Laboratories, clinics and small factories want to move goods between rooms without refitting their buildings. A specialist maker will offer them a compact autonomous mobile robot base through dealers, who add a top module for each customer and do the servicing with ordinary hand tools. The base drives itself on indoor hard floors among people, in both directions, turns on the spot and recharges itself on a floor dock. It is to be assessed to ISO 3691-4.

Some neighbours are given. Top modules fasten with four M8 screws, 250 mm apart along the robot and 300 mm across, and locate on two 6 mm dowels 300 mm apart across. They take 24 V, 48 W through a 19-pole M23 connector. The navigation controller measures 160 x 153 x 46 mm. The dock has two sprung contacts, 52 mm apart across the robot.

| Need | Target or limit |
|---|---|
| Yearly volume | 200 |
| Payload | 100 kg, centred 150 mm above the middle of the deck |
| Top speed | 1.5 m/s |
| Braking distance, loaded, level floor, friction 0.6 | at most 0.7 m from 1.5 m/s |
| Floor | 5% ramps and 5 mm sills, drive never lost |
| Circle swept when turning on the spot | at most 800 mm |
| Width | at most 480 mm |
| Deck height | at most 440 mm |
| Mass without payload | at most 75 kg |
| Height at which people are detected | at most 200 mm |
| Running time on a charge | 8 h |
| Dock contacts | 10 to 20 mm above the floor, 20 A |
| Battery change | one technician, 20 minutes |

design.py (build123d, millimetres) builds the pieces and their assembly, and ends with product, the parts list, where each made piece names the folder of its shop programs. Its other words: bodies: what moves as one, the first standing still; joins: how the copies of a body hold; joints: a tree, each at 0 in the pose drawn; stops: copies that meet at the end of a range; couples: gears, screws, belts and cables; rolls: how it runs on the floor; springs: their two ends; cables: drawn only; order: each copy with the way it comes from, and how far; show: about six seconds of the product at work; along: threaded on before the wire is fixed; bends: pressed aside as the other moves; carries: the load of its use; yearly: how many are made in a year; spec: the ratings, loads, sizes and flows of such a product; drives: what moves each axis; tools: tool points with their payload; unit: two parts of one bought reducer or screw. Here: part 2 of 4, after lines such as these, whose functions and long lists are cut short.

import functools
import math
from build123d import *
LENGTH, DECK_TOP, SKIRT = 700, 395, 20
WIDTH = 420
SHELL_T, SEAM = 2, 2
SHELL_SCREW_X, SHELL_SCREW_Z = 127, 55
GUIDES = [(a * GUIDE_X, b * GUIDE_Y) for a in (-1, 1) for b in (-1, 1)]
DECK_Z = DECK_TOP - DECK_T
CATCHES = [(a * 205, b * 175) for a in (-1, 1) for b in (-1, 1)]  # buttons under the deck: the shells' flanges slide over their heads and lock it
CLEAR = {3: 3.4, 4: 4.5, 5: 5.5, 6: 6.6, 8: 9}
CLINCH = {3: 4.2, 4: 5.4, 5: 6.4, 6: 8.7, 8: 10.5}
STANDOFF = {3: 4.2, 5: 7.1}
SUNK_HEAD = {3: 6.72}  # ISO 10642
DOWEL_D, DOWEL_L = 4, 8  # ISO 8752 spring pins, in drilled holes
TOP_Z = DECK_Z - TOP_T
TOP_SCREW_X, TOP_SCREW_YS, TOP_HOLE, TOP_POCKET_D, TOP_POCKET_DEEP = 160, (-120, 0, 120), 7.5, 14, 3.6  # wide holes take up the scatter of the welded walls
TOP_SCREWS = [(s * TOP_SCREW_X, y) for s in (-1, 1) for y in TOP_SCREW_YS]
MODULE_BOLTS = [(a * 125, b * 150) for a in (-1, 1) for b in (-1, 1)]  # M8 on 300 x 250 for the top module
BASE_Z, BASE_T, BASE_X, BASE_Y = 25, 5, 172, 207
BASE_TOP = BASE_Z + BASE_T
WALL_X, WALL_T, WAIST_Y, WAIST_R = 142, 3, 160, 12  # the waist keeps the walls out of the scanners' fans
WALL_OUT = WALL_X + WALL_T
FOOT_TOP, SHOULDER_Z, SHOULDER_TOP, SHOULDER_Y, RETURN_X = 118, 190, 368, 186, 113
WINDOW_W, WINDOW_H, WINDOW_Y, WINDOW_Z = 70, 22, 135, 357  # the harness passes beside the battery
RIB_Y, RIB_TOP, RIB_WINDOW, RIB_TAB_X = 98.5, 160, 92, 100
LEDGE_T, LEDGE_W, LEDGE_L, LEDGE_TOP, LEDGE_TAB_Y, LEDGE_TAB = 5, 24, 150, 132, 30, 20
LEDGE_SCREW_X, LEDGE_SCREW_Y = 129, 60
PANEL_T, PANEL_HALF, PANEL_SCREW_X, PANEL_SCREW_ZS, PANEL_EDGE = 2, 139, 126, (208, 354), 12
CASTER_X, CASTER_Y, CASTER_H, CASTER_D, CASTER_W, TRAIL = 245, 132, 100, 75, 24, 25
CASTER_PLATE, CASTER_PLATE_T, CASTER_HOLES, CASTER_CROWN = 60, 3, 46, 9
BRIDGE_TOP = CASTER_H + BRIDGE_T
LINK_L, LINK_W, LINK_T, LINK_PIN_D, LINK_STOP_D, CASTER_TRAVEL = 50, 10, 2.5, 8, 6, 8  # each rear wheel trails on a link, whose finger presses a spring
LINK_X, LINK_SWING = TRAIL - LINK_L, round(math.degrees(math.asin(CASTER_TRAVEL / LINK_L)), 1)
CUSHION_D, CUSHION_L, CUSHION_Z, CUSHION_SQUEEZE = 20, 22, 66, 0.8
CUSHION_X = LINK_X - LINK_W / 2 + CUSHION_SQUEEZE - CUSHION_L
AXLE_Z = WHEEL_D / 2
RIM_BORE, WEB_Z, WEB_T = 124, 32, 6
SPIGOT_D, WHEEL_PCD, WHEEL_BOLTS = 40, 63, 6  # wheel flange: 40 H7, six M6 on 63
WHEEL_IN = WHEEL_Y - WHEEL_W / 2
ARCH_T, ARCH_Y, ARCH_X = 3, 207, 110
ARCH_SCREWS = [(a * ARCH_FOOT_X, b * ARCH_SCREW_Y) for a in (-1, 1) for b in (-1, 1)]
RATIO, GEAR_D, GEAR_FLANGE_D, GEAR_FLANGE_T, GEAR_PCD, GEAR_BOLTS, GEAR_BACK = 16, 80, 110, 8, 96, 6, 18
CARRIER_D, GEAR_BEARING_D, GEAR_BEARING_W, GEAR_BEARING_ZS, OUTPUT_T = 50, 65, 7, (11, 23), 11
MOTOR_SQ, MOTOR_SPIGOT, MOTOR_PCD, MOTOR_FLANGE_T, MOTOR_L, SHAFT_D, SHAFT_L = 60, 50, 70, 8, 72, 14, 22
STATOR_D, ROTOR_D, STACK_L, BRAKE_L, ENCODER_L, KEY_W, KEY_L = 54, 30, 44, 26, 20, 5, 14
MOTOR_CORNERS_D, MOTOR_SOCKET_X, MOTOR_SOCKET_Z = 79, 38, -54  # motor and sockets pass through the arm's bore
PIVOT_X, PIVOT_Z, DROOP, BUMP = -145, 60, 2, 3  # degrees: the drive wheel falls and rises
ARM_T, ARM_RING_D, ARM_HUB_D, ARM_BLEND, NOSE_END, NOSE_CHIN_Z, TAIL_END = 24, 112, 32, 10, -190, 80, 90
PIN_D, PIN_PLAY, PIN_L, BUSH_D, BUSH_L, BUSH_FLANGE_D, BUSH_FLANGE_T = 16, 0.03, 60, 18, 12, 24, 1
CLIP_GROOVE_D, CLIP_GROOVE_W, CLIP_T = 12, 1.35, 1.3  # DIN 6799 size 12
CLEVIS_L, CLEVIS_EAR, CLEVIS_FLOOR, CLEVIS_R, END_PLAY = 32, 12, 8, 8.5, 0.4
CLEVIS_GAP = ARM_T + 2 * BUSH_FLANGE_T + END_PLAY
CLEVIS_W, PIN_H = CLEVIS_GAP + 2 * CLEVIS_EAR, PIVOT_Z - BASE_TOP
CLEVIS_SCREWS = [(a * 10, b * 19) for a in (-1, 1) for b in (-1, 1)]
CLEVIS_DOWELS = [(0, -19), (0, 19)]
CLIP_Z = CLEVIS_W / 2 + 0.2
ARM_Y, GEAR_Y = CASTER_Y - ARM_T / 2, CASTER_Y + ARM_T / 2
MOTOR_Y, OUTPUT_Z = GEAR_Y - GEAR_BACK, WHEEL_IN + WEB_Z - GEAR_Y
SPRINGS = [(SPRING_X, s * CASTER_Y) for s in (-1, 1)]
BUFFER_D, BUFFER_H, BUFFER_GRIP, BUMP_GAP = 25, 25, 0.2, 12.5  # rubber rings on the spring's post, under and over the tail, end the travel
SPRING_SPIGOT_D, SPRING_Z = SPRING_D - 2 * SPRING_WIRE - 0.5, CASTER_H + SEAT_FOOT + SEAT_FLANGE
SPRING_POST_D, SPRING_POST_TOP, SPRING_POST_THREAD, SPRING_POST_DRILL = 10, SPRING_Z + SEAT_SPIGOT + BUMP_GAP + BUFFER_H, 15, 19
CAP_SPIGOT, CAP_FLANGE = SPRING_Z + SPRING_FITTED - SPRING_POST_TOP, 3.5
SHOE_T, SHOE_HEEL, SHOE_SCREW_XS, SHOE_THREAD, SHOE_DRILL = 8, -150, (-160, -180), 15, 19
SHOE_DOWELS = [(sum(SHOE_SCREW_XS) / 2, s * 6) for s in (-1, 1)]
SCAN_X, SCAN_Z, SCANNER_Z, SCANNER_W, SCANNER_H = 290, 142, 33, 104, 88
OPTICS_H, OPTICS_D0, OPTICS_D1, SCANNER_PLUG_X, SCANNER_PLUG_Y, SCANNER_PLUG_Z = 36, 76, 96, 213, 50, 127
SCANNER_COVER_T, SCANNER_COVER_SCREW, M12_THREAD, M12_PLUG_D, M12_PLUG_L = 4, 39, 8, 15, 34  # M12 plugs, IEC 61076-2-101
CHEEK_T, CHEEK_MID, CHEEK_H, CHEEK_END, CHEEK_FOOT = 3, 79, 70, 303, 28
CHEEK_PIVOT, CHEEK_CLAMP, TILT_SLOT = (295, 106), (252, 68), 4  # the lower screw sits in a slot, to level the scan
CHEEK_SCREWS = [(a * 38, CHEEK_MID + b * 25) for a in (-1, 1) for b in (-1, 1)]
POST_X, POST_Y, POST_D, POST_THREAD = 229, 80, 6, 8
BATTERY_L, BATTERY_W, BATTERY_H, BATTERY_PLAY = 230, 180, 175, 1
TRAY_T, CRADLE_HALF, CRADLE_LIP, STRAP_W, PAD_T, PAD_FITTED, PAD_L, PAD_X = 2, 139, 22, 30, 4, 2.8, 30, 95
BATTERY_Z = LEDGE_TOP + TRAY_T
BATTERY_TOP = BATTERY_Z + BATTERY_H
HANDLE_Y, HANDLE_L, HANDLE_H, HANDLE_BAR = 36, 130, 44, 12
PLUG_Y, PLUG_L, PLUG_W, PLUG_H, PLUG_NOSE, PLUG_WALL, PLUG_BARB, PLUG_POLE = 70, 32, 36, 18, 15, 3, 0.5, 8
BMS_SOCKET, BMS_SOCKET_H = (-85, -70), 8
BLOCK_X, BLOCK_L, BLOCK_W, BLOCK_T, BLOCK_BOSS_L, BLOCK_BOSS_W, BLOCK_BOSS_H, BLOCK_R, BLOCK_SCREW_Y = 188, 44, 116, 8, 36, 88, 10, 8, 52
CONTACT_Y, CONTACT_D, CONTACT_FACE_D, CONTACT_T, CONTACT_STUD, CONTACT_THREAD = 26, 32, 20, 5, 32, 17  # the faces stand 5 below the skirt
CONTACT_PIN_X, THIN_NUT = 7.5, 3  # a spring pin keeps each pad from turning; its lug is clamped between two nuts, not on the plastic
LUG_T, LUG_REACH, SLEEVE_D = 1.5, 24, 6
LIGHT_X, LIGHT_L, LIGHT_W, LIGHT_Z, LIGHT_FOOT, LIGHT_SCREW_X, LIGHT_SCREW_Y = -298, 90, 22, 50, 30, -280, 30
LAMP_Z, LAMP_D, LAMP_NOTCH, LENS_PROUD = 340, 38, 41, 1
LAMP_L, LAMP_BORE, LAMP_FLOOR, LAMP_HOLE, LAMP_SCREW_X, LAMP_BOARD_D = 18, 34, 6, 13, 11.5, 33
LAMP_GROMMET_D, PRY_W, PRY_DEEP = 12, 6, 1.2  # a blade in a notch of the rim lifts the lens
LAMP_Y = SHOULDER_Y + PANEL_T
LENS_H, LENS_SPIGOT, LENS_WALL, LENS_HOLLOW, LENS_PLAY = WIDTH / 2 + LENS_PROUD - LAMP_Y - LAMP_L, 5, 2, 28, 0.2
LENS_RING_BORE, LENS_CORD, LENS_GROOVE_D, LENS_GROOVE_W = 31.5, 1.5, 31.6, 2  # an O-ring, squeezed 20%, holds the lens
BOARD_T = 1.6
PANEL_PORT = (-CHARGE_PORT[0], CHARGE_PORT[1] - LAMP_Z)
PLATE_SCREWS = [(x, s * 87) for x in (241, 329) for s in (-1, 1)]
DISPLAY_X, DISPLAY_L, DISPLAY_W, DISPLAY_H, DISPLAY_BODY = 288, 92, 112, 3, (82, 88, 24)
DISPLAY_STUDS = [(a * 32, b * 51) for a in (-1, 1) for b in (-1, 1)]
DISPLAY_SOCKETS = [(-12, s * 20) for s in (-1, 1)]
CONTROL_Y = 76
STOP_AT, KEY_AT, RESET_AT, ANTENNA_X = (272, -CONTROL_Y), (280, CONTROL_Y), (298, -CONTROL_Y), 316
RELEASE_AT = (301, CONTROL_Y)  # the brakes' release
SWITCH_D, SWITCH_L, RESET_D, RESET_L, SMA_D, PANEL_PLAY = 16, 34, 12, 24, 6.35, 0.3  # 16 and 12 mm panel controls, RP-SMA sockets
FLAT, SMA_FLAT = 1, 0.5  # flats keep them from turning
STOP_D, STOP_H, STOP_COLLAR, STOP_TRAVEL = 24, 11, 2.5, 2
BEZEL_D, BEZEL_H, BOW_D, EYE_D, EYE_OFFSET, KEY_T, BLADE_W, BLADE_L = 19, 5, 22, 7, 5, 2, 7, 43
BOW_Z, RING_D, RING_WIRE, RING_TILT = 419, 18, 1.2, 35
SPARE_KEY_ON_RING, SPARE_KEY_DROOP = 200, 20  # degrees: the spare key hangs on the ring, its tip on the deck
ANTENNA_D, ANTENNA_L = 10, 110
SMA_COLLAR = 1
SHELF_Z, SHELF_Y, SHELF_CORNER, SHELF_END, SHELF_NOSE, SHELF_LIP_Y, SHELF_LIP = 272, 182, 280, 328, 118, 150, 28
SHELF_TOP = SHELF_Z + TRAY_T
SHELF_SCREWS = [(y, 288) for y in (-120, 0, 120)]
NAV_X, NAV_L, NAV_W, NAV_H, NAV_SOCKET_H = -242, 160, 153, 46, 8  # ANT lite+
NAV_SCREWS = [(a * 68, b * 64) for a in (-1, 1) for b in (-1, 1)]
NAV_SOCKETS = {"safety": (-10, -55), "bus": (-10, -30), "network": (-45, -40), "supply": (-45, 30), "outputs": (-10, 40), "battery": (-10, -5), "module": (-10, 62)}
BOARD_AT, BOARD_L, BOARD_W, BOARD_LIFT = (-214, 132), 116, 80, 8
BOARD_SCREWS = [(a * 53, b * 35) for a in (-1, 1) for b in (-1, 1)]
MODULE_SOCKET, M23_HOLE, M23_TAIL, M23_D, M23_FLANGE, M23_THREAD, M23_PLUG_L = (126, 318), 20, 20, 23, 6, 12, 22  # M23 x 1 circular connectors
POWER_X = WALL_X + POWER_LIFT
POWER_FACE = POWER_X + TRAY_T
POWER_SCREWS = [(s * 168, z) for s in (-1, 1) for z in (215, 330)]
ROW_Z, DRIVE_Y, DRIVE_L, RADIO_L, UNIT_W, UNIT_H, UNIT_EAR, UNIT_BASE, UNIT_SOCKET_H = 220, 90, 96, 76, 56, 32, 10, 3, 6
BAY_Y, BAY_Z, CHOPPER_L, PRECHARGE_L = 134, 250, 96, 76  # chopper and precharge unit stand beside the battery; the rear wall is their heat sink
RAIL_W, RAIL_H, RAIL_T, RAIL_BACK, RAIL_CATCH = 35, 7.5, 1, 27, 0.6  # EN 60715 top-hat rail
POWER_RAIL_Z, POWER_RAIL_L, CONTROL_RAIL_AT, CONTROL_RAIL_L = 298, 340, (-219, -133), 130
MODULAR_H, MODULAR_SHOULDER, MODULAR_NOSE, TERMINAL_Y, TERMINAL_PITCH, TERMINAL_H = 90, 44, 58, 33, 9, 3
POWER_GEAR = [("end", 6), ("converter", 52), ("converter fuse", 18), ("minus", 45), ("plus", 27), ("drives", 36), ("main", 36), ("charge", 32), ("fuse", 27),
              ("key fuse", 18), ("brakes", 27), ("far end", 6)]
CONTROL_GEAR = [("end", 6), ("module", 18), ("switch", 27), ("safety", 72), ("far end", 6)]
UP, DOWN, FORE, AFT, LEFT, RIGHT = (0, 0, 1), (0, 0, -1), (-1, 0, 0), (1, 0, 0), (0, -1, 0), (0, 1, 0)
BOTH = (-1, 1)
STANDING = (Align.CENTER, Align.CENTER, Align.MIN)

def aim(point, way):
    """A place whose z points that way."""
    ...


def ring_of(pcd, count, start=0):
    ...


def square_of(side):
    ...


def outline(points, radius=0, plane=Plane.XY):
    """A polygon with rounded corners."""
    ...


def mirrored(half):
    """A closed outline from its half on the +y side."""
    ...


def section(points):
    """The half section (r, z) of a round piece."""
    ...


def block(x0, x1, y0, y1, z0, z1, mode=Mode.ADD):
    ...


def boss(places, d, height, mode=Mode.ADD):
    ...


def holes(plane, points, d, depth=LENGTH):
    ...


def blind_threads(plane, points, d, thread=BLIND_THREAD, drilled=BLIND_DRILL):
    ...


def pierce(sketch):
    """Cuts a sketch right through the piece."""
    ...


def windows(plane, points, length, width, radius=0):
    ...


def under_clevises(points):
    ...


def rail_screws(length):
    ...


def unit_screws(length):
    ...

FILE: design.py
def make_caster_shoe():
    """Carries a front caster ahead of the rocker's nose."""
    toe = -CASTER_X - CASTER_PLATE / 2
    with BuildPart() as shoe:
        extrude(windows(Plane.XY, [((toe + SHOE_HEEL) / 2, 0)], SHOE_HEEL - toe, CASTER_PLATE, 6), amount=SHOE_T)
        holes(Plane.XY, [(x - CASTER_X, y) for x, y in square_of(CASTER_HOLES)], CLEAR[6])
        holes(Plane.XY, [(x, 0) for x in SHOE_SCREW_XS], CLEAR[8])
        holes(Plane.XY, SHOE_DOWELS, DOWEL_D)
    return shoe.part


def make_pivot_clevis():
    top = PIN_H + CLEVIS_L / 2
    with BuildPart() as clevis:
        with BuildSketch(Plane.YZ) as shape:
            Rectangle(CLEVIS_W, top, align=(Align.CENTER, Align.MIN))
            with Locations((0, CLEVIS_FLOOR)):
                Rectangle(CLEVIS_GAP, top, align=(Align.CENTER, Align.MIN), mode=Mode.SUBTRACT)
            fillet(shape.vertices().group_by(Axis.Y)[1], CLEVIS_R)
            fillet(shape.vertices().group_by(Axis.Y)[-1], 1)
        extrude(amount=CLEVIS_L / 2, both=True)
        holes(Plane.XZ, [(0, PIN_H)], PIN_D)
        blind_threads(Plane.XY, CLEVIS_SCREWS, 6)
        holes(Plane.XY, CLEVIS_DOWELS, DOWEL_D, DOWEL_L - 1)
    return clevis.part


def make_pivot_pin():
    with BuildPart() as pin:
        Cylinder((PIN_D - PIN_PLAY) / 2, PIN_L)
        chamfer(pin.edges().filter_by(GeomType.CIRCLE), 0.8)
        for s in BOTH:
            revolve(section([(CLIP_GROOVE_D / 2, s * CLIP_Z), (PIN_D, s * CLIP_Z), (PIN_D, s * (CLIP_Z + CLIP_GROOVE_W)), (CLIP_GROOVE_D / 2, s * (CLIP_Z + CLIP_GROOVE_W))]),
                    Axis.Z, mode=Mode.SUBTRACT)
    return pin.part


def tube(outer, bore, length):
    with BuildPart() as part:
        Cylinder(outer / 2, length, align=STANDING)
        Hole(bore / 2)
    return part.part


def make_interface_board():
    with BuildPart() as board:
        extrude(windows(Plane.XY, [(0, 0)], BOARD_L, BOARD_W, 3), amount=BOARD_T)
        holes(Plane.XY, BOARD_SCREWS, 3.2)
    return board.part


# ---------------------------------------------------------------- bought: gearhead and motor
def make_gearhead_housing():
    r, nose, seat = GEAR_D / 2, OUTPUT_Z - OUTPUT_T - 0.5, GEAR_BEARING_ZS[0]
    with BuildPart() as housing:
        revolve(section([(MOTOR_SPIGOT / 2, -GEAR_BACK), (r - 1, -GEAR_BACK), (r - 0.01, 1 - GEAR_BACK), (r - 0.01, 0), (GEAR_FLANGE_D / 2, 0), (GEAR_FLANGE_D / 2, GEAR_FLANGE_T),
                         (r, GEAR_FLANGE_T), (r, nose), (GEAR_BEARING_D / 2, nose), (GEAR_BEARING_D / 2, seat), (30, seat), (30, 4), (14.05, 4),
                         (14.05, 4 - GEAR_BACK), (MOTOR_SPIGOT / 2, 4 - GEAR_BACK)]), Axis.Z)
        holes(Plane.XY, ring_of(GEAR_PCD, GEAR_BOLTS), CLEAR[5])
        holes(Plane.XY.offset(-GEAR_BACK), ring_of(MOTOR_PCD, 4, 45), 5, 11)
    return housing.part


def make_gearhead_output():
    r, back = CARRIER_D / 2 - 0.02, OUTPUT_Z - OUTPUT_T
    with BuildPart() as output:
        revolve(section([(5, 6), (28, 6), (28, GEAR_BEARING_ZS[0] - 0.1), (r, GEAR_BEARING_ZS[0] - 0.1), (r, back), (GEAR_D / 2, back), (GEAR_D / 2, OUTPUT_Z),
                         (SPIGOT_D / 2 - 0.01, OUTPUT_Z), (SPIGOT_D / 2 - 0.01, OUTPUT_Z + 5), (SPIGOT_D / 2 - 1, OUTPUT_Z + 6), (0, OUTPUT_Z + 6), (0, 21), (5, 21)]), Axis.Z)
        holes(Plane.XY.offset(OUTPUT_Z), ring_of(WHEEL_PCD, WHEEL_BOLTS), 6, OUTPUT_T)
    return output.part


def make_gearhead_input():
    """The sun shaft, with its keyed hub for the motor."""
    start, floor = 4.5 - GEAR_BACK, SHAFT_L - GEAR_BACK + 0.5
    with BuildPart() as sun:
        revolve(section([(SHAFT_D / 2, start), (14, start), (14, floor + 1), (4.5, floor + 1), (4.5, 20), (0, 20), (0, floor), (SHAFT_D / 2, floor)]), Axis.Z)
        block(0, SHAFT_D / 2 + 2.3, -KEY_W / 2, KEY_W / 2, start, floor, Mode.SUBTRACT)
    return sun.part


def make_gearhead_seal():
    """Its lip is drawn into the output shaft."""
    r, lip = GEAR_BEARING_D / 2, CARRIER_D / 2 - 0.8
    with BuildPart() as seal:
        revolve(section([(r, 0), (r, 4), (lip + 2, 4), (lip, 1.5), (lip, 1), (lip + 2, 0), (lip + 3, 2.5), (r - 1.5, 2.5), (r - 1.5, 0)]), Axis.Z)
    return seal.part


def make_motor_housing():
    with BuildPart() as housing:
        with BuildSketch():
            Rectangle(MOTOR_SQ, MOTOR_SQ)
            Circle(MOTOR_CORNERS_D / 2, mode=Mode.INTERSECT)
        extrude(amount=-MOTOR_L)
        boss([(0, 0)], MOTOR_SPIGOT - 0.02, 3)
        boss([aim((x, y, -MOTOR_FLANGE_T), DOWN) for x, y in ring_of(MOTOR_PCD + 5, 4, 45)], 16, MOTOR_L, Mode.SUBTRACT)
        holes(Plane.XY, ring_of(MOTOR_PCD, 4, 45), CLEAR[5])
        boss([aim((0, 0, -10), DOWN)], STATOR_D, MOTOR_L - 20, Mode.SUBTRACT)
        holes(Plane.XY, [(0, 0)], 28)
        boss([aim((MOTOR_SQ / 2, 0, MOTOR_SOCKET_Z), AFT)], 18, MOTOR_SOCKET_X - MOTOR_SQ / 2)  # keyed socket for the phases
    return housing.part


def make_motor_rotor():
    mid = -MOTOR_L / 2
    with BuildPart() as rotor:
        boss([(0, 0, -MOTOR_L - BRAKE_L - 10)], 14.96, MOTOR_L + BRAKE_L + 12)
        boss([(0, 0)], SHAFT_D - 0.01, SHAFT_L)
        boss([(0, 0, mid - STACK_L / 2)], ROTOR_D, STACK_L)
        block(SHAFT_D / 2 - 3, SHAFT_D, 0.01 - KEY_W / 2, KEY_W / 2 - 0.01, SHAFT_L - 2 - KEY_L, SHAFT_L - 2, Mode.SUBTRACT)  # keyway P9
    return rotor.part


def make_motor_key():
    with BuildPart() as key:
        block(0, KEY_W, -KEY_W / 2, KEY_W / 2, 0, KEY_L)
    return key.part


def make_motor_brake():
    with BuildPart() as brake:
        Cylinder(STATOR_D / 2 + 1, BRAKE_L, align=STANDING)
        Hole(8)
        boss([aim((20, 0, BRAKE_L / 2), AFT)], 12, MOTOR_SOCKET_X - 20)
    return brake.part


def make_encoder():
    """One socket for the servo drive, and one for the safety controller."""
    with BuildPart() as encoder:
        Cylinder(27, ENCODER_L, align=STANDING)
        holes(Plane.XY.offset(ENCODER_L), [(0, 0)], 16, 11)
        boss([aim((s * 20, 0, ENCODER_L / 2), (s, 0, 0)) for s in BOTH], 14, MOTOR_SOCKET_X - 20)
    return encoder.part


def make_pivot_bush():
    with BuildPart() as bush:
        boss([(0, 0)], BUSH_FLANGE_D, BUSH_FLANGE_T)
        boss([(0, 0, BUSH_FLANGE_T - BUSH_L)], BUSH_D, BUSH_L)
        Hole(PIN_D / 2 + 0.01)
    return bush.part


def make_buffer():
    return tube(BUFFER_D, SPRING_POST_D - BUFFER_GRIP, BUFFER_H)


# ---------------------------------------------------------------- bought: casters
def swivel_head(race_z, crown_z):
    """The top plate, its ball race, and the king pin that holds the fork's crown between those two heights."""
    with BuildPart() as plate:
        extrude(windows(Plane.XY.offset(CASTER_H), [(0, 0)], CASTER_PLATE, CASTER_PLATE, 6), amount=-CASTER_PLATE_T)
        boss([(0, 0, race_z)], 50, CASTER_H - CASTER_PLATE_T - race_z)
        boss([(0, 0, crown_z)], 14, race_z - crown_z)
        boss([(0, 0, crown_z - 3)], 22, 3)
        holes(Plane.XY, square_of(CASTER_HOLES), CLEAR[6])
    return plate.part


def make_caster_plate():
    return swivel_head(89, 81)


def make_sprung_caster_plate():
    return swivel_head(92, 86)


def make_sprung_caster_fork():
    """Its front plate backs the spring; the link's finger swings between two stop pins."""
    r, inner, clear = CASTER_D / 2, CASTER_W / 2 + LINK_T + 0.5, (LINK_W + LINK_STOP_D) / 2
    front, low, high = CUSHION_X - LINK_T, CUSHION_Z - CUSHION_D / 2 - 1, CUSHION_Z + CUSHION_D / 2 + 1
    cheek = [(15, 86.5), (15, 80), (LINK_X + 9, r - 9), (LINK_X - 9, r - 9), (front, low - 4), (front, high + 2), (LINK_X, 86.5)]
    pivot = Pos(LINK_X, -inner, r)
    stops = [pivot * Pos(clear, 0, 34), pivot * Rot(0, -LINK_SWING, 0) * Pos(-clear, 0, 12)]
    with BuildPart() as fork:
        boss([(0, 0, 86.05)], 51, 5.9)
        holes(Plane.XY, [(0, 0)], 14.08)
        for s in BOTH:
            extrude(outline(cheek, 2, Plane.XZ.offset(s * (inner + 1))), amount=1, both=True)
        block(front, CUSHION_X, -inner, inner, low, high)
        boss([aim(pivot.position, RIGHT)], LINK_PIN_D, 2 * inner)
        boss([aim(stop.position, RIGHT) for stop in stops], LINK_STOP_D, 2 * inner)
    return fork.part


def make_sprung_caster_link():
    r, inner, w, top = CASTER_D / 2, CASTER_W / 2 + 0.25, LINK_W / 2, CUSHION_Z + CUSHION_D / 2 + 1
    arm = [(TRAIL + 8, r - 8), (TRAIL + 8, r + 8), (LINK_X + w, r + 8), (LINK_X + w, top), (LINK_X - w, top), (LINK_X - w, r + 8), (LINK_X - 8, r), (LINK_X - w, r - 8)]
    with BuildPart() as link:
        for s in BOTH:
            extrude(outline(arm, 2, Plane.XZ.offset(s * (inner + LINK_T / 2))), amount=LINK_T / 2, both=True)
        block(LINK_X - w, LINK_X - w + LINK_T, -inner, inner, 2 * CUSHION_Z - top, top)
        boss([aim((TRAIL, -inner, r), RIGHT)], 8, 2 * inner)
        holes(Plane.XZ, [(LINK_X, r)], LINK_PIN_D + 0.08)
    return link.part


def make_sprung_caster_cushion():
    """The polyurethane spring, drawn into the finger that it presses."""
    with BuildPart() as cushion:
        boss([aim((CUSHION_X, 0, CUSHION_Z), AFT)], CUSHION_D, CUSHION_L)
    return cushion.part


def make_caster_fork():
    r, inner = CASTER_D / 2, CASTER_W / 2 + 0.5
    cheek = [(-20, 83), (-20, 76), (TRAIL - 8, r - 9), (TRAIL + 9, r - 9), (TRAIL + 9, r + 8), (20, 83)]
    with BuildPart() as fork:
        boss([(0, 0, 81.05)], 51, 7.9)
        holes(Plane.XY, [(0, 0)], 14.08)
        for s in BOTH:
            extrude(outline(cheek, 3, Plane.XZ.offset(s * (inner + 1.25))), amount=1.25, both=True)
            boss([aim((TRAIL, s * inner, r), (0, s, 0))], 13, 4.5)
        boss([aim((TRAIL, -inner, r), RIGHT)], 8, 2 * inner)
    return fork.part


def make_caster_wheel():
    with BuildPart() as wheel:
        Cylinder(CASTER_D / 2, CASTER_W)
        fillet(wheel.edges().filter_by(GeomType.CIRCLE), CASTER_CROWN)
        for s in BOTH:
            revolve(section([(11, s * CASTER_W / 2), (12, s * 6), (27, s * 6), (28, s * CASTER_W / 2)]), Axis.Z, mode=Mode.SUBTRACT)
        Hole(4.04)
    return wheel.part


# ---------------------------------------------------------------- bought: scanner
def scanner_threads():
    return [(x - SCAN_X, z - SCANNER_Z) for x, z in (CHEEK_PIVOT, CHEEK_CLAMP)]


def scanner_plan():
    with BuildSketch() as shape:
        Rectangle(SCANNER_W, SCANNER_W)
        fillet(shape.vertices().group_by(Axis.X)[-1], 22)
        fillet(shape.vertices().group_by(Axis.X)[0], 4)
    return shape.sketch


def make_scanner_housing():
    with BuildPart() as housing:
        extrude(scanner_plan(), amount=SCANNER_H)
        chamfer(housing.edges().group_by(Axis.Z)[-1], 0.5)
        for s in BOTH:
            holes(Plane.XZ.offset(s * SCANNER_W / 2), scanner_threads(), 5, 10)
    return housing.part


def make_scanner_window():
    """The cone and its black base, which four sunk screws hold on the housing."""
    screws = square_of(2 * SCANNER_COVER_SCREW)
    with BuildPart() as window:
        extrude(scanner_plan(), amount=SCANNER_COVER_T)
        chamfer(window.edges().group_by(Axis.Z)[-1], 1.5)
        holes(Plane.XY.offset(SCANNER_COVER_T), screws, 7, 2.5)
        boss(screws, 5.5, SCANNER_COVER_T - 0.5)
        holes(Plane.XY.offset(SCANNER_COVER_T), screws, 2.5, 2)
        revolve(section([(0, 2), (OPTICS_D0 / 2, 2), (OPTICS_D1 / 2, 2 + OPTICS_H), (0, 2 + OPTICS_H)]), Axis.Z)
    return window.part


def make_scanner_cap():
    with BuildPart() as cap:
        revolve(section([(0, 0), (51, 0), (52, 1), (52, 6), (50, 7), (50, 12), (48, 14), (25, 14), (25, 22), (22, 25), (0, 25)]), Axis.Z)
    return cap.part


def make_scanner_plug():
    """Its M12 sockets stand clear over the bracket's cheeks: supply and safety outputs on the left, Ethernet on the right."""
    x, z = SCANNER_PLUG_X - SCAN_X, SCANNER_PLUG_Z - SCANNER_Z
    with BuildPart() as plug:
        block(x - 9, -SCANNER_W / 2, -32, 32, z - 30, z + 8)
        fillet(plug.edges().filter_by(Axis.Y).group_by(Axis.X)[0], 4)
        for d, y in ((14, SCANNER_PLUG_Y), (12, SCANNER_PLUG_Y + M12_THREAD)):
            boss([aim((x, -y, z), RIGHT)], d, 2 * y)
    return plug.part


def make_m12_plug():
    with BuildPart() as plug:
        revolve(section([(6, 0), (M12_PLUG_D / 2, 0), (M12_PLUG_D / 2, 12), (6, 12), (6, 13), (7, 13), (7, 24), (4, M12_PLUG_L), (0, M12_PLUG_L),
                         (0, M12_THREAD + 1), (6, M12_THREAD + 1)]), Axis.Z)
    return plug.part


# ---------------------------------------------------------------- bought: controls
def make_display():
    length, width, depth = DISPLAY_BODY
    with BuildPart() as display:
        extrude(windows(Plane.XY, [(0, 0)], DISPLAY_L, DISPLAY_W, 2), amount=DISPLAY_H)
        chamfer(display.edges().group_by(Axis.Z)[-1], 0.5)
        extrude(windows(Plane.XY, [(0, 0)], length, width, 2), amount=-depth)
        extrude(windows(Plane.XY.offset(DISPLAY_H), [(0, 0)], length - 14, width + 6, 1), amount=-0.3, mode=Mode.SUBTRACT)
        boss([(x, y, -9) for x, y in DISPLAY_STUDS], 3, 9)
        boss([aim((x, y, -depth), DOWN) for x, y in DISPLAY_SOCKETS], 11, 4)
    return display.part


def panel_switch(d, length, bezel_d, bezel_h, bore=0, bore_depth=0, flat=FLAT):
    with BuildPart() as switch:
        Cylinder(bezel_d / 2, bezel_h, align=STANDING)
        chamfer(switch.edges().group_by(Axis.Z)[-1], 0.5)
        boss([(0, 0, -14)], d, 14)
        boss([(0, 0, -length)], d - 2, length)
        if flat:
            block(d / 2 - flat, d, -d, d, -length, 0, Mode.SUBTRACT)
        if bore:
            holes(Plane.XY.offset(bezel_h), [(0, 0)], bore, bore_depth)
    return switch.part


def make_flush_button():
    return panel_switch(RESET_D, RESET_L, RESET_D + 4, 1.5, flat=0)


def make_stop_switch():
    return panel_switch(SWITCH_D, SWITCH_L, STOP_D - 4, STOP_COLLAR + STOP_TRAVEL, 10.1, 16)


def make_stop_button():
    """Its skirt slides down over the switch's collar."""
    with BuildPart() as button:
        Cylinder(STOP_D / 2, STOP_H, align=STANDING)
        fillet(button.edges().filter_by(GeomType.CIRCLE), 0.8)
        holes(Plane.XY, [(0, 0)], STOP_D - 3.8, 2 * STOP_TRAVEL)
        boss([(0, 0, -8)], 10, 8 + 2 * STOP_TRAVEL)
    return button.part


def make_key_switch():
    return panel_switch(SWITCH_D, SWITCH_L, BEZEL_D, BEZEL_H, 12.1, 28)


def make_key_barrel():
    with BuildPart() as barrel:
        boss([(0, 0, -28)], 12, 28)
        block(-KEY_T / 2, KEY_T / 2, -BLADE_W / 2, BLADE_W / 2, BOW_Z - BLADE_L - DECK_TOP - BEZEL_H, 0, Mode.SUBTRACT)
    return barrel.part


def make_key():
    """Its eye is the origin; the blade points to -x."""
    tip, w = -EYE_OFFSET - BLADE_L, BLADE_W / 2
    bits = [(tip + 4 + 3 * k, w - 1.6 * (k % 2)) for k in range(7)]
    with BuildPart() as key:
        with BuildSketch():
            with Locations((-EYE_OFFSET, 0)):
                Circle(BOW_D / 2)
            Polygon((tip, 0), (tip, 1.5 - w), (tip + 2, -w), (-EYE_OFFSET, -w), (-EYE_OFFSET, w), *bits[::-1], align=None)
            Circle(EYE_D / 2, mode=Mode.SUBTRACT)
        extrude(amount=KEY_T / 2, both=True)
        for s in BOTH:  # wards along the blade
            block(tip, -EYE_OFFSET - BOW_D / 2, -1.5, -0.3, s * KEY_T / 4, s * KEY_T, Mode.SUBTRACT)
    return key.part


def make_key_ring():
    with BuildPart() as ring:
        Torus(RING_D / 2, RING_WIRE / 2)
    return ring.part


def make_antenna_socket():
    with BuildPart() as socket:
        boss([(0, 0)], 9, SMA_COLLAR)
        boss([(0, 0, -9)], SMA_D, 16)
        boss([(0, 0, -16)], 4.5, 7)
        block(SMA_D / 2 - SMA_FLAT, SMA_D, -SMA_D, SMA_D, -16, 0, Mode.SUBTRACT)
    return socket.part


def make_antenna():
    """Rigid and straight: it can't lean out beyond the body's circle."""
    with BuildPart() as antenna:
        Cylinder(ANTENNA_D / 2, ANTENNA_L, align=STANDING)
        fillet(antenna.edges().group_by(Axis.Z)[-1], 3)
        chamfer(antenna.edges().group_by(Axis.Z)[0], 0.5)
        holes(Plane.XY, [(0, 0)], SMA_D, 7)
    return antenna.part


# ---------------------------------------------------------------- bought: electrics
def plug_nose(play=0):
    """The section of the battery plug's nose; a cut corner keys it."""
    y, z0, z1 = PLUG_W / 2 - PLUG_WALL + play, PLUG_WALL - play, PLUG_H - PLUG_WALL + play
    return outline([(-y, z0), (y, z0), (y, z1 - 3), (y - 3, z1), (-y, z1)], plane=Plane.YZ)

def make_battery():
    """A pack with two carrying handles, a shrouded power socket and a socket for its management system."""
    socket, top = Pos(0, PLUG_Y, BATTERY_H), BATTERY_H + PLUG_H
    with BuildPart() as battery:
        Box(BATTERY_L, BATTERY_W, BATTERY_H, align=STANDING)
        fillet(battery.edges(), 4)
        for s in BOTH:
            with BuildSketch(Plane.XZ.offset(s * HANDLE_Y)), Locations((0, BATTERY_H)):
                RectangleRounded(HANDLE_L, 2 * HANDLE_H, HANDLE_BAR + 6)
                RectangleRounded(HANDLE_L - 2 * HANDLE_BAR, 2 * (HANDLE_H - HANDLE_BAR), 6, mode=Mode.SUBTRACT)
            extrude(amount=HANDLE_BAR / 2, both=True)
        block(-PLUG_L, 0, PLUG_Y - PLUG_W / 2, PLUG_Y + PLUG_W / 2, BATTERY_H - 4, top)
        extrude(socket * plug_nose(0.05), amount=PLUG_NOSE + 0.5, dir=FORE, mode=Mode.SUBTRACT)
        block(-10, -5, PLUG_Y - 4, PLUG_Y + 4, top - PLUG_WALL, top, Mode.SUBTRACT)  # the barb's window
        boss([(*BMS_SOCKET, BATTERY_H)], 14, BMS_SOCKET_H)
    return battery.part


def make_battery_plug():
    top = PLUG_H - PLUG_WALL
    with BuildPart() as plug:
        block(0, PLUG_L, -PLUG_W / 2, PLUG_W / 2, 1, PLUG_H)
        fillet(plug.edges().filter_by(Axis.X), 2)
        extrude(plug_nose(), amount=PLUG_NOSE, dir=FORE)
        extrude(outline([(-9, top), (-5.1, top), (-5.6, top + PLUG_BARB), (-7, top + PLUG_BARB)], plane=Plane.XZ), amount=3.5, both=True)
    return plug.part


def make_lens_ring():
    with BuildPart() as ring:
        Torus((LENS_RING_BORE + LENS_CORD) / 2, LENS_CORD / 2)
    return ring.part


def make_upright_lug():
    with BuildPart() as lug:
        with BuildSketch():
            with Locations((-6, 0)):
                SlotCenterToCenter(12, 12)
            Circle(3.2, mode=Mode.SUBTRACT)
        extrude(amount=LUG_T)
        boss([(-LUG_REACH / 2, 0)], 7, LUG_REACH / 2)
    return lug.part


def make_navigation_controller():
    with BuildPart() as box:
        extrude(windows(Plane.XY, [(0, 0)], NAV_L, NAV_W, 4), amount=NAV_H)
        extrude(windows(Plane.XY.offset(NAV_H), [(27 + 7 * k, 0) for k in range(7)], 3, NAV_W - 20), amount=-4, mode=Mode.SUBTRACT)  # cooling ribs
        boss([(x, y, NAV_H) for x, y in NAV_SOCKETS.values()], 15, NAV_SOCKET_H)
        holes(Plane.XY, NAV_SCREWS, 4, 9)
    return box.part


DRIVE_SOCKETS = {"plus": (-10, 14), "minus": (10, 14), "bus": (-28, 14), "link": (28, 14), "motor": (0, -14), "encoder": (0, 0),
                 "second plus": (-28, -14), "second minus": (28, -14)}
CHOPPER_SOCKETS = {"plus": (24, -10), "minus": (24, 10)}
PRECHARGE_SOCKETS = {"in": (16, 14), "out": (16, -14), "coil": (-12, 0)}
RADIO_SOCKETS = {"left": (-18, -14), "right": (18, -14), "network": (-10, 12), "supply": (10, 12)}


def flanged_unit(length, sockets):
    with BuildPart() as unit:
        Box(length, UNIT_W, UNIT_BASE, align=STANDING)
        extrude(windows(Plane.XY, [(0, 0)], length - 2 * UNIT_EAR, UNIT_W, 2), amount=UNIT_H - UNIT_SOCKET_H)
        boss([(x, y, UNIT_BASE) for x, y in sockets.values()], 11, UNIT_H - UNIT_BASE)
        holes(Plane.XY, unit_screws(length), CLEAR[4])
    return unit.part


def make_rail(length):
    half = [(RAIL_W / 2, RAIL_H), (RAIL_W / 2, RAIL_H - RAIL_T), (RAIL_BACK / 2, RAIL_H - RAIL_T), (RAIL_BACK / 2, 0)]
    inner = [(RAIL_BACK / 2 - RAIL_T, RAIL_T), (RAIL_BACK / 2 - RAIL_T, RAIL_H)]
    shape = half + [(-y, z) for y, z in half[::-1]] + [(-y, z) for y, z in inner[::-1]] + inner
    with BuildPart() as rail:
        extrude(outline(shape, plane=Plane.YZ), amount=length / 2, both=True)
        holes(Plane.XY, [(x, 0) for x in rail_screws(length)], CLEAR[4])
    return rail.part


def rail_unit(width, columns=3):
    """A modular case whose sprung foot clips round the rail, with push-in terminals on both shoulders."""
    height = MODULAR_H if columns else RAIL_W + 11
    with BuildPart() as unit:
        block(-width / 2, width / 2, -height / 2, height / 2, RAIL_H - 4, RAIL_H + (MODULAR_SHOULDER if columns else 25))
        block(-width, width, -RAIL_W / 2, RAIL_W / 2, RAIL_H - RAIL_T, RAIL_H, Mode.SUBTRACT)
        block(-width, width, RAIL_CATCH - RAIL_W / 2, RAIL_W / 2 - RAIL_CATCH, 0, RAIL_H, Mode.SUBTRACT)
        if columns:
            block(-width / 2, width / 2, -height / 4, height / 4, RAIL_H, RAIL_H + MODULAR_NOSE)
            boss([((k - (columns - 1) / 2) * TERMINAL_PITCH, s * TERMINAL_Y, RAIL_H + MODULAR_SHOULDER) for k in range(columns) for s in BOTH], 8, TERMINAL_H)
    return unit.part


def make_floor_light():
    with BuildPart() as light:
        block(-LIGHT_W, 0, -LIGHT_L / 2, LIGHT_L / 2, -LIGHT_W / 2, LIGHT_W / 2)
        chamfer(light.edges().filter_by(Axis.Y).group_by(Axis.Z)[-1], 2)
        boss([aim((0, 0, 0), AFT)], 10, 10)
        holes(Plane.YZ, [(s * LIGHT_SCREW_Y, 0) for s in BOTH], 4, 9)
    return light.part


def make_floor_light_lens():
    with BuildPart() as lens:
        block(2 - LIGHT_W, -2, 3 - LIGHT_L / 2, LIGHT_L / 2 - 3, -LIGHT_W / 2 - 5, -LIGHT_W / 2)
        fillet(lens.edges().filter_by(Axis.Y).group_by(Axis.Z)[0], 4)
    return lens.part


def make_m23_socket():
    with BuildPart() as socket:
        add(panel_switch(M23_HOLE, M23_TAIL, M23_D, M23_FLANGE + M23_THREAD, 20, M23_THREAD))
        boss([(0, 0)], M23_D + 3, M23_FLANGE)
    return socket.part


def make_bridging_plug():
    """Closes the top module's stop loop while the blank deck is on."""
    with BuildPart() as plug:
        Cylinder(M23_D / 2 + 2, M23_PLUG_L, align=STANDING)
        chamfer(plug.edges().filter_by(GeomType.CIRCLE), 0.5)
        holes(Plane.XY, [(0, 0)], M23_D, M23_THREAD - 2)
    return plug.part


def make_grommet():
    with BuildPart() as grommet:
        extrude(windows(Plane.XY, [(0, 0)], WINDOW_W, WINDOW_H, WINDOW_H), amount=WALL_T / 2, both=True)
        for s in BOTH:
            extrude(windows(Plane.XY.offset(s * WALL_T / 2), [(0, 0)], WINDOW_W + 3, WINDOW_H + 3, WINDOW_H), amount=s * 1.5)
        pierce(windows(Plane.XY, [(0, 0)], WINDOW_W - 3, WINDOW_H - 3, WINDOW_H))
    return grommet.part


def make_lamp_grommet():
    r, bore = LAMP_GROMMET_D / 2, LAMP_GROMMET_D / 2 - 1
    with BuildPart() as grommet:
        revolve(section([(bore, -1.5), (r + 1.5, -1.5), (r + 1.5, 0), (r, 0), (r, PANEL_T), (r + 0.45, PANEL_T), (r - 0.3, PANEL_T + 1.5), (bore, PANEL_T + 1.5)]), Axis.Z)
    return grommet.part


# ---------------------------------------------------------------- bought: fasteners
HEX_KEY = {"cap": {3: 2.5, 4: 3, 5: 4, 6: 5}, "button": {3: 2, 4: 2.5, 5: 3, 6: 4, 8: 5}, "sunk": {3: 2}}
CAP_HEAD = {3: 5.5, 4: 7, 5: 8.5, 6: 10}
BUTTON_HEAD = {3: 5.7, 4: 7.6, 5: 9.5, 6: 10.5, 8: 14}


@functools.cache
def screw(kind, d, length):
    """ISO 4762 (cap), ISO 7380 (button) or ISO 10642 (sunk)."""
    top = {"cap": d, "button": 0.55 * d, "sunk": 0}[kind]
    with BuildPart() as part:
        with BuildSketch(Plane.XZ):
            with BuildLine():
                Polyline((0, top), (0, -length), (0.4 * d, -length), (d / 2, 0.1 * d - length))
                if kind == "sunk":
                    Polyline((d / 2, 0.1 * d - length), (d / 2, (d - SUNK_HEAD[d]) / 2), (SUNK_HEAD[d] / 2, 0), (0, 0))
                elif kind == "cap":
                    r = CAP_HEAD[d] / 2
                    Polyline((d / 2, 0.1 * d - length), (d / 2, 0), (r, 0), (r, 0.9 * d), (r - 0.1 * d, d), (0, d))
                else:
                    r = BUTTON_HEAD[d] / 2
                    Polyline((d / 2, 0.1 * d - length), (d / 2, 0), (r, 0), (r, 0.08 * d))
                    RadiusArc((r, 0.08 * d), (0.42 * r, top), -1.1 * r)
                    Line((0.42 * r, top), (0, top))
            make_face()
        revolve(axis=Axis.Z)
        with BuildSketch(Plane.XY.offset(top)):
            RegularPolygon(HEX_KEY[kind][d] / 2, 6, major_radius=False)
        extrude(amount=-0.4 * d, mode=Mode.SUBTRACT)
    return part.part


@functools.cache
def nut(d, flats, height, collar=0):
    """A hexagon nut; collar is the nylon insert's crown."""
    with BuildPart() as part:
        with BuildSketch():
            RegularPolygon(flats / 2, 6, major_radius=False)
        extrude(amount=height)
        if collar:
            boss([(0, 0, height)], 0.9 * flats, collar)
        Hole(d / 2)
    return part.part


@functools.cache
def clinch_nut(d, bite=0):
    """bite: how far its serrated collar stands over the hole."""
    body, height = {3: (6.3, 1.5), 4: (7.9, 2), 5: (8.7, 2), 6: (11, 4), 8: (12.7, 5.5)}[d]
    with BuildPart() as part:
        boss([(0, 0)], body, height)
        boss([(0, 0, -0.9)], CLINCH[d] + bite, 0.9)
        Hole(d / 2)
    return part.part


def make_spring_pin():
    """As it sits in its hole."""
    with BuildPart() as spring_pin:
        Cylinder(DOWEL_D / 2 + 0.02, DOWEL_L, align=STANDING)
        chamfer(spring_pin.edges().filter_by(GeomType.CIRCLE), 0.4)
        Hole(0.3 * DOWEL_D)
    return spring_pin.part


def make_circlip():
    with BuildPart() as clip:
        Cylinder(11.5, CLIP_T, align=STANDING)
        Hole(CLIP_GROOVE_D / 2)
        pierce(outline(mirrored([(0, 5), (12, 3.7)])))
    return clip.part


def standard(name):
    """The shape of a catalogue part, from its name."""
    norm, size = name.split()
    d, *length = (int(v) for v in size.lstrip("M").split("x"))
    heads = {"ISO4762": "cap", "ISO7380": "button", "ISO10642": "sunk"}
    if norm in heads:
        return screw(heads[norm], d, *length)
    return {"CLINCH": lambda: clinch_nut(d), "STANDOFF": lambda: tube(STANDOFF[d], d, *length),
            "ISO10511": lambda: nut(d, *{3: (5.5, 2.4, 1.6), 6: (10, 5.2, 1.8)}[d]),
            "ISO4035": lambda: nut(d, 10, THIN_NUT), "DIN6799": make_circlip}[norm]()


# ---------------------------------------------------------------- places
SIDES = [Plane((0, 0, AXLE_Z), x_dir=AFT, z_dir=way).location for way in (LEFT, RIGHT)]  # on the axle, z outboard
ENDS = [Rot(0, 0, 180), Location()]  # front, rear
SCANNERS = [Pos(0, 0, 2 * SCAN_Z) * Rot(0, 180, 0), Location()]
LAMPS = [Plane((0, s * LAMP_Y, LAMP_Z), x_dir=(-s, 0, 0), z_dir=(0, s, 0)).location for s in BOTH]
FRONT_CASTERS, REAR_CASTERS = ([(a * CASTER_X, b * CASTER_Y) for b in BOTH] for a in BOTH)
ANTENNAS = [(ANTENNA_X, s * CONTROL_Y) for s in BOTH]
CONTROL_RAIL = Pos(*CONTROL_RAIL_AT, SHELF_TOP)
BOARD_Z = SHELF_Z + BOARD_LIFT
EYE = Pos(*KEY_AT, BOW_Z + EYE_OFFSET)
RING = EYE * Rot(90 - RING_TILT, 0, 0) * Pos(0, -RING_D / 2, 0)
SPARE_EYE = (RING * Rot(0, 0, SPARE_KEY_ON_RING) * Pos(RING_D / 2, 0, 0)).position


def on_power_tray(y, z):
    return Plane((POWER_FACE, y, z), x_dir=RIGHT, z_dir=AFT).location


def along_rail(rail, gear):
    """Each unit's place on a rail, side by side about its middle."""
    x, places = -sum(width for _, width in gear) / 2, {}
    for name, width in gear:
        places[name], x = rail * Pos(x + width / 2, 0, 0), x + width
    return places


POWER_RAIL = on_power_tray(0, POWER_RAIL_Z)
POWER_UNITS, CONTROL_UNITS = along_rail(POWER_RAIL, POWER_GEAR), along_rail(CONTROL_RAIL, CONTROL_GEAR)
UNITS, UNIT_WIDTH = POWER_UNITS | CONTROL_UNITS, dict(POWER_GEAR + CONTROL_GEAR)
DRIVES, RADIO = [on_power_tray(s * DRIVE_Y, ROW_Z) for s in BOTH], on_power_tray(0, ROW_Z)
PRECHARGE, CHOPPER = (Plane((WALL_X, s * BAY_Y, BAY_Z), x_dir=UP, z_dir=FORE).location for s in BOTH)
CHARGE_SOCKET, MODULE_PORT = LAMPS[1] * Pos(*PANEL_PORT), Plane((-WALL_X, *MODULE_SOCKET), x_dir=UP, z_dir=AFT).location


def each(frames, *places):
    return [frame * place for frame in frames for place in places]


def level(points, z, way=UP):
    return [aim((x, y, z), way) for x, y in points]


def upright(x, points, way):
    return [aim((x, y, z), way) for y, z in points]


def sideways(y, points, way=1):
    """On both sides at y, facing outboard (1) or inboard (-1)."""
    return [aim((x, s * y, z), (0, s * way, 0)) for s in BOTH for x, z in points]


FRONT_BOLTS, REAR_BOLTS = ([(x + a, y + b) for x, y in pair for a, b in square_of(CASTER_HOLES)] for pair in (FRONT_CASTERS, REAR_CASTERS))
SHELL_SCREWS = [(s * SHELL_SCREW_X, SHELL_SCREW_Z) for s in BOTH]
EAR_SCREWS, PANEL_SCREWS = ([(s * PANEL_SCREW_X, z) for s in BOTH] for z in PANEL_SCREW_ZS)
LAMP_SCREWS = [(s * LAMP_SCREW_X, 0) for s in BOTH]
BOARD_POSTS = [(BOARD_AT[0] + x, BOARD_AT[1] + y) for x, y in BOARD_SCREWS]
CONTROL_RAIL_FIXINGS = [(CONTROL_RAIL_AT[0] + x, CONTROL_RAIL_AT[1]) for x in rail_screws(CONTROL_RAIL_L)]
POSTS = [(-POST_X, s * POST_Y) for s in BOTH]
CONTACTS = [(BLOCK_X, s * CONTACT_Y) for s in BOTH]
MOTOR_MID = MOTOR_Y - MOTOR_L / 2
CASTER_PARTS = ("Caster plate", "Caster fork", "Caster wheel")
SPRUNG_CASTER_PARTS = ("Sprung caster plate", "Sprung caster fork", "Sprung caster cushion", "Sprung caster link", "Sprung caster wheel")


def flat(points, z):
    return [Pos(x, y, z) for x, y in points]


AT = {
    "Base plate": [Pos(0, 0, BASE_Z)], "Front wall": ENDS[:1], "Rear wall": ENDS[1:], "Frame rib": [Pos(0, s * RIB_Y, 0) * Rot(90, 0, 0) for s in BOTH],
    "Left caster bridge": [Location()], "Right caster bridge": [Location()], "Guard plate": [Pos(0, 0, CASTER_H)], "Battery ledge": each(ENDS, Pos(WALL_X, 0, LEDGE_TOP)),
    "Upper frame": [Pos(0, 0, TOP_Z)], "Deck": [Pos(0, 0, DECK_Z)], "Control plate": [Pos(0, 0, DECK_Z)], "Shell": ENDS[:1], "Rear shell": ENDS[1:], "Wheel arch": ENDS,
    "Deck catch": level(CATCHES, DECK_Z, DOWN), "Lamp grommet": each(LAMPS, Pos(0, 0, -PANEL_T)), "Block sleeve": flat([(BLOCK_X, s * BLOCK_SCREW_Y) for s in BOTH], BASE_TOP),
    "Side panel": each(LAMPS, Pos(0, 0, -PANEL_T)), "Lamp housing": LAMPS, "Lamp board": each(LAMPS, Pos(0, 0, LAMP_FLOOR)), "Lamp lens": each(LAMPS, Pos(0, 0, LAMP_L)),
    "Lens ring": each(LAMPS, Pos(0, 0, LAMP_L - LENS_SPIGOT / 2)), "Module nut": level(MODULE_BOLTS, TOP_Z, DOWN),
    "Shell guide pin": flat(GUIDES, TOP_Z - 0.5), "Clevis dowel": flat(under_clevises(CLEVIS_DOWELS), BASE_TOP - DOWEL_L / 2),
    **{name: flat(FRONT_CASTERS, 0) for name in CASTER_PARTS[:-1]}, **{name: flat(REAR_CASTERS, 0) for name in SPRUNG_CASTER_PARTS[:-1]},
    **{parts[-1]: [aim((x + TRAIL, y, CASTER_D / 2), RIGHT) for x, y in pair] for parts, pair in ((CASTER_PARTS, FRONT_CASTERS), (SPRUNG_CASTER_PARTS, REAR_CASTERS))},
    "Pivot clevis": flat(under_clevises([(0, 0)]), BASE_TOP), "Pivot pin": sideways(CASTER_Y, [(PIVOT_X, PIVOT_Z)]),
    "Suspension arm": [Pos(0, s * CASTER_Y + ARM_T / 2, 0) * Rot(90, 0, 0) for s in BOTH], "Buffer": flat(SPRINGS, BASE_TOP) + flat(SPRINGS, SPRING_POST_TOP - BUFFER_H),
    "Spring post": flat(SPRINGS, BASE_TOP), "Spring seat": flat(SPRINGS, CASTER_H), "Rocker spring": flat(SPRINGS, SPRING_Z), "Spring cap": flat(SPRINGS, SPRING_POST_TOP),
    "Pivot bush": [aim((PIVOT_X, s * y, PIVOT_Z), (0, s * way, 0)) for s in BOTH for y, way in ((ARM_Y, -1), (GEAR_Y, 1))],
    "Caster shoe": flat([(0, s * CASTER_Y) for s in BOTH], CASTER_H), "Shoe dowel": flat([(x, s * CASTER_Y + y) for s in BOTH for x, y in SHOE_DOWELS], CASTER_H - DOWEL_L / 2),
    **{name: each(SIDES, Pos(0, 0, GEAR_Y)) for name in ("Gearhead housing", "Gearhead output", "Gearhead input")},
    "Gearhead bearing": each(SIDES, *(Pos(0, 0, GEAR_Y + z) for z in GEAR_BEARING_ZS)), "Gearhead seal": each(SIDES, Pos(0, 0, GEAR_Y + GEAR_BEARING_ZS[1] + GEAR_BEARING_W)),
    "Motor housing": each(SIDES, Pos(0, 0, MOTOR_Y)), "Motor rotor": each(SIDES, Pos(0, 0, MOTOR_Y)), "Motor stator": each(SIDES, Pos(0, 0, MOTOR_MID - STACK_L / 2)),
    "Motor bearing": each(SIDES, Pos(0, 0, MOTOR_Y - 8), Pos(0, 0, MOTOR_Y - MOTOR_L + 1)), "Motor key": each(SIDES, Pos(SHAFT_D / 2 - 3, 0, MOTOR_Y + SHAFT_L - 2 - KEY_L)),
    "Motor brake": each(SIDES, Pos(0, 0, MOTOR_Y - MOTOR_L - BRAKE_L)), "Motor encoder": each(SIDES, Pos(0, 0, MOTOR_Y - MOTOR_L - BRAKE_L - ENCODER_L)),
    "Wheel hub": each(SIDES, Pos(0, 0, WHEEL_IN)), "Tread": each(SIDES, Pos(0, 0, WHEEL_IN)),
    "Scanner bracket": each(SCANNERS, Pos(0, 0, CHEEK_MID) * Rot(180, 0, 0), Pos(0, 0, CHEEK_MID)),
    "Scanner housing": each(SCANNERS, Pos(SCAN_X, 0, SCANNER_Z)), "Scanner plug": each(SCANNERS, Pos(SCAN_X, 0, SCANNER_Z)),
    "Scanner lead plug": each(SCANNERS, *sideways(SCANNER_PLUG_Y, [(SCANNER_PLUG_X, SCANNER_PLUG_Z)])),
    "Scanner window": each(SCANNERS, Pos(SCAN_X, 0, SCANNER_Z + SCANNER_H)), "Scanner cap": each(SCANNERS, Pos(SCAN_X, 0, SCANNER_Z + SCANNER_H + 2 + OPTICS_H)),
    "Battery tray": [Pos(0, 0, LEDGE_TOP)], "Battery": [Pos(0, 0, BATTERY_Z)], "Battery strap": [Pos(0, 0, BATTERY_Z)],
    "Battery pad": flat([(s * PAD_X, 0) for s in BOTH], BATTERY_TOP + PAD_FITTED - PAD_T), "Battery plug": [Pos(0, PLUG_Y, BATTERY_TOP)],
    "Contact block": [Pos(BLOCK_X, 0, BASE_TOP)], "Charging contact": flat(CONTACTS, BASE_TOP - BLOCK_BOSS_H), "Contact lug": flat(CONTACTS, BASE_TOP + BLOCK_T + THIN_NUT),
    "Contact pin": flat([(x + CONTACT_PIN_X, y) for x, y in CONTACTS], BASE_TOP - BLOCK_BOSS_H - CONTACT_T + 0.5),
    "Light bracket": [Pos(0, 0, BASE_TOP)], "Floor light": [Pos(LIGHT_X, 0, LIGHT_Z)], "Floor light lens": [Pos(LIGHT_X, 0, LIGHT_Z)],
    "Control tray": [Pos(0, 0, SHELF_Z)], "Tray post": flat(POSTS, BRIDGE_TOP), "Navigation controller": [Pos(NAV_X, 0, SHELF_TOP)], "Interface board": flat([BOARD_AT], BOARD_Z),
    "Control rail": [CONTROL_RAIL], "Safety controller": [UNITS["safety"]], "Network switch": [UNITS["switch"]], "Module relay": [UNITS["module"]],
    "Brake chopper": [CHOPPER], "Precharge unit": [PRECHARGE],
    "Power tray": [Pos(POWER_X, 0, 0)], "Power rail": [POWER_RAIL], "Servo drive": DRIVES, "Radio": [RADIO], "Converter": [UNITS["converter"]], "Main fuse": [UNITS["fuse"]],
    "Converter fuse": [UNITS["converter fuse"]], "Key fuse": [UNITS["key fuse"]], "Charge diode": [UNITS["charge"]], "Brake relay": [UNITS["brakes"]],
    "Terminal block": [UNITS["plus"]], "Minus block": [UNITS["minus"]], "Contactor": [UNITS["drives"], UNITS["main"]],
    "Rail end stop": [units[name] for units in (CONTROL_UNITS, POWER_UNITS) for name in ("end", "far end")],
    "Grommet": [Plane((a * (WALL_X + WALL_T / 2), y, z), x_dir=RIGHT, z_dir=AFT).location
                for a in BOTH for y, z in ((-WINDOW_Y, WINDOW_Z), (WINDOW_Y, WINDOW_Z), (0, CHEEK_MID))],
    "Module socket": [MODULE_PORT], "Module socket nut": upright(-WALL_OUT, [MODULE_SOCKET], FORE), "Bridging plug": [MODULE_PORT * Pos(0, 0, M23_FLANGE + 2)],
    "Charge socket": [CHARGE_SOCKET], "Charge socket nut": [CHARGE_SOCKET * aim((0, 0, -PANEL_T), DOWN)],
    "Release button": flat([RELEASE_AT], DECK_TOP), "Release button nut": level([RELEASE_AT], DECK_Z, DOWN),
    "Display": [Pos(DISPLAY_X, 0, DECK_TOP)], "Emergency stop switch": flat([STOP_AT], DECK_TOP), "Emergency stop button": flat([STOP_AT], DECK_TOP + STOP_COLLAR),
    "Reset button": flat([RESET_AT], DECK_TOP), "Reset button nut": level([RESET_AT], DECK_Z, DOWN), "Switch nut": level([STOP_AT, KEY_AT], DECK_Z, DOWN),
    "Key switch": flat([KEY_AT], DECK_TOP), "Key barrel": flat([KEY_AT], DECK_TOP + BEZEL_H), "Key ring": [RING],
    "Key": [EYE * Rot(0, -90, 0)], "Spare key": [Pos(SPARE_EYE) * Rot(0, -SPARE_KEY_DROOP, 0) * Rot(90, 0, 0)],
    "Antenna socket": flat(ANTENNAS, DECK_TOP), "Antenna socket nut": level(ANTENNAS, DECK_Z, DOWN), "Antenna": flat(ANTENNAS, DECK_TOP + SMA_COLLAR),
}

# Catalogue fasteners: what each is, and its places
FASTENERS = {
    "Shell screw": ("ISO7380 M5x10", sideways(WIDTH / 2, SHELL_SCREWS)),
    "Shell clinch nut": ("CLINCH M5", sideways(WIDTH / 2 - SHELL_T - WALL_T, SHELL_SCREWS, -1)),
    "Upper frame screw": ("ISO7380 M6x12", level(TOP_SCREWS, DECK_Z - TOP_POCKET_DEEP)),
    "Upper frame clinch nut": ("CLINCH M6", level(TOP_SCREWS, TOP_Z - WALL_T, DOWN)),
    "Control plate screw": ("ISO10642 M3x10", level(PLATE_SCREWS, DECK_TOP)),
    "Display nut": ("ISO10511 M3", level([(DISPLAY_X + x, y) for x, y in DISPLAY_STUDS], DECK_Z, DOWN)),
    "Panel screw": ("ISO7380 M5x10", sideways(LAMP_Y, PANEL_SCREWS)),
    "Panel clinch nut": ("CLINCH M5", sideways(SHOULDER_Y - WALL_T, EAR_SCREWS + PANEL_SCREWS, -1)),
    "Arch ear screw": ("ISO7380 M5x12", sideways(LAMP_Y + ARCH_T, EAR_SCREWS)),
    "Arch foot screw": ("ISO7380 M5x12", level(ARCH_SCREWS, BASE_Z, DOWN)),
    "Arch clinch nut": ("CLINCH M5", level(ARCH_SCREWS, BASE_TOP + ARCH_T)),
    "Lamp screw": ("ISO4762 M3x12", each(LAMPS, *level(LAMP_SCREWS, LAMP_FLOOR + BOARD_T))),
    "Lamp clinch nut": ("CLINCH M3", each(LAMPS, *level(LAMP_SCREWS, -PANEL_T, DOWN))),
    "Caster screw": ("ISO7380 M6x16", level(REAR_BOLTS, BRIDGE_TOP)),
    "Front caster screw": ("ISO7380 M6x20", level(FRONT_BOLTS, CASTER_H + SHOE_T)),
    "Shoe screw": ("ISO7380 M8x20", level([(x, s * CASTER_Y) for s in BOTH for x in SHOE_SCREW_XS], CASTER_H + SHOE_T)),
    "Caster nut": ("ISO10511 M6", level(FRONT_BOLTS + REAR_BOLTS, CASTER_H - CASTER_PLATE_T, DOWN)),
    "Clevis screw": ("ISO7380 M6x16", level(under_clevises(CLEVIS_SCREWS), BASE_Z, DOWN)),
    "Spring post screw": ("ISO7380 M6x16", level(SPRINGS, BASE_Z, DOWN)),
    "Spring cap screw": ("ISO7380 M6x25", level(SPRINGS, SPRING_POST_TOP + CAP_SPIGOT + CAP_FLANGE)),
    "Pivot circlip": ("DIN6799 12", [aim((PIVOT_X, s * CASTER_Y + e * CLIP_Z, PIVOT_Z), (0, e, 0)) for s in BOTH for e in BOTH]),
    "Gearhead screw": ("ISO4762 M5x20", each(SIDES, *level(ring_of(GEAR_PCD, GEAR_BOLTS), GEAR_Y + GEAR_FLANGE_T))),
    "Motor screw": ("ISO4762 M5x16", each(SIDES, *level(ring_of(MOTOR_PCD, 4, 45), MOTOR_Y - MOTOR_FLANGE_T, DOWN))),
    "Wheel screw": ("ISO7380 M6x16", each(SIDES, *level(ring_of(WHEEL_PCD, WHEEL_BOLTS), WHEEL_IN + WEB_Z + WEB_T))),
    "Scanner screw": ("ISO7380 M5x10", each(SCANNERS, *sideways(SCANNER_W / 2 + CHEEK_T, [CHEEK_PIVOT, CHEEK_CLAMP]))),
    "Scanner bracket screw": ("ISO7380 M5x10", each(SCANNERS, *upright(WALL_X, CHEEK_SCREWS, FORE))),
    "Scanner bracket clinch nut": ("CLINCH M5", each(SCANNERS, *upright(WALL_OUT + CHEEK_T, CHEEK_SCREWS, AFT))),
    "Battery tray screw": ("ISO7380 M5x10", level([(a * LEDGE_SCREW_X, b * LEDGE_SCREW_Y) for a in BOTH for b in BOTH], BATTERY_Z)),
    "Strap screw": ("ISO7380 M5x10", level([(s * LEDGE_SCREW_X, 0) for s in BOTH], BATTERY_Z + TRAY_T)),
    "Contact thin nut": ("ISO4035 M6", level(CONTACTS, BASE_TOP + BLOCK_T)),
    "Contact nut": ("ISO10511 M6", level(CONTACTS, BASE_TOP + BLOCK_T + THIN_NUT + LUG_T)),
    "Contact block screw": ("ISO4762 M4x12", level([(BLOCK_X, s * BLOCK_SCREW_Y) for s in BOTH], BASE_TOP + BLOCK_T)),
    "Light bracket screw": ("ISO7380 M4x8", level([(LIGHT_SCREW_X, s * LIGHT_SCREW_Y) for s in BOTH], BASE_TOP + TRAY_T)),
    "Floor light screw": ("ISO7380 M4x8", upright(LIGHT_X + TRAY_T, [(s * LIGHT_SCREW_Y, LIGHT_Z) for s in BOTH], AFT)),
    "Post screw": ("ISO7380 M3x10", level(POSTS, CASTER_H, DOWN)),
    "Post top screw": ("ISO7380 M3x8", level(POSTS, SHELF_TOP)),
    "Control tray screw": ("ISO7380 M5x10", upright(-WALL_X, SHELF_SCREWS, AFT)),
    "Control tray clinch nut": ("CLINCH M5", upright(-WALL_OUT - TRAY_T, SHELF_SCREWS, FORE)),
    "Controller screw": ("ISO7380 M4x8", level([(NAV_X + x, y) for x, y in NAV_SCREWS], SHELF_Z, DOWN)),
    "Board standoff": ("STANDOFF M3x8", level(BOARD_POSTS, SHELF_Z)),
    "Board screw": ("ISO7380 M3x8", level(BOARD_POSTS, BOARD_Z + BOARD_T)),
    "Control rail screw": ("ISO7380 M4x8", level(CONTROL_RAIL_FIXINGS, SHELF_TOP + RAIL_T)),
    "Control rail clinch nut": ("CLINCH M4", level(CONTROL_RAIL_FIXINGS, SHELF_Z, DOWN)),
    "Power tray standoff": ("STANDOFF M5x12", upright(WALL_X, POWER_SCREWS, AFT)),
    "Power tray screw": ("ISO7380 M5x10", upright(POWER_FACE, POWER_SCREWS, AFT)),
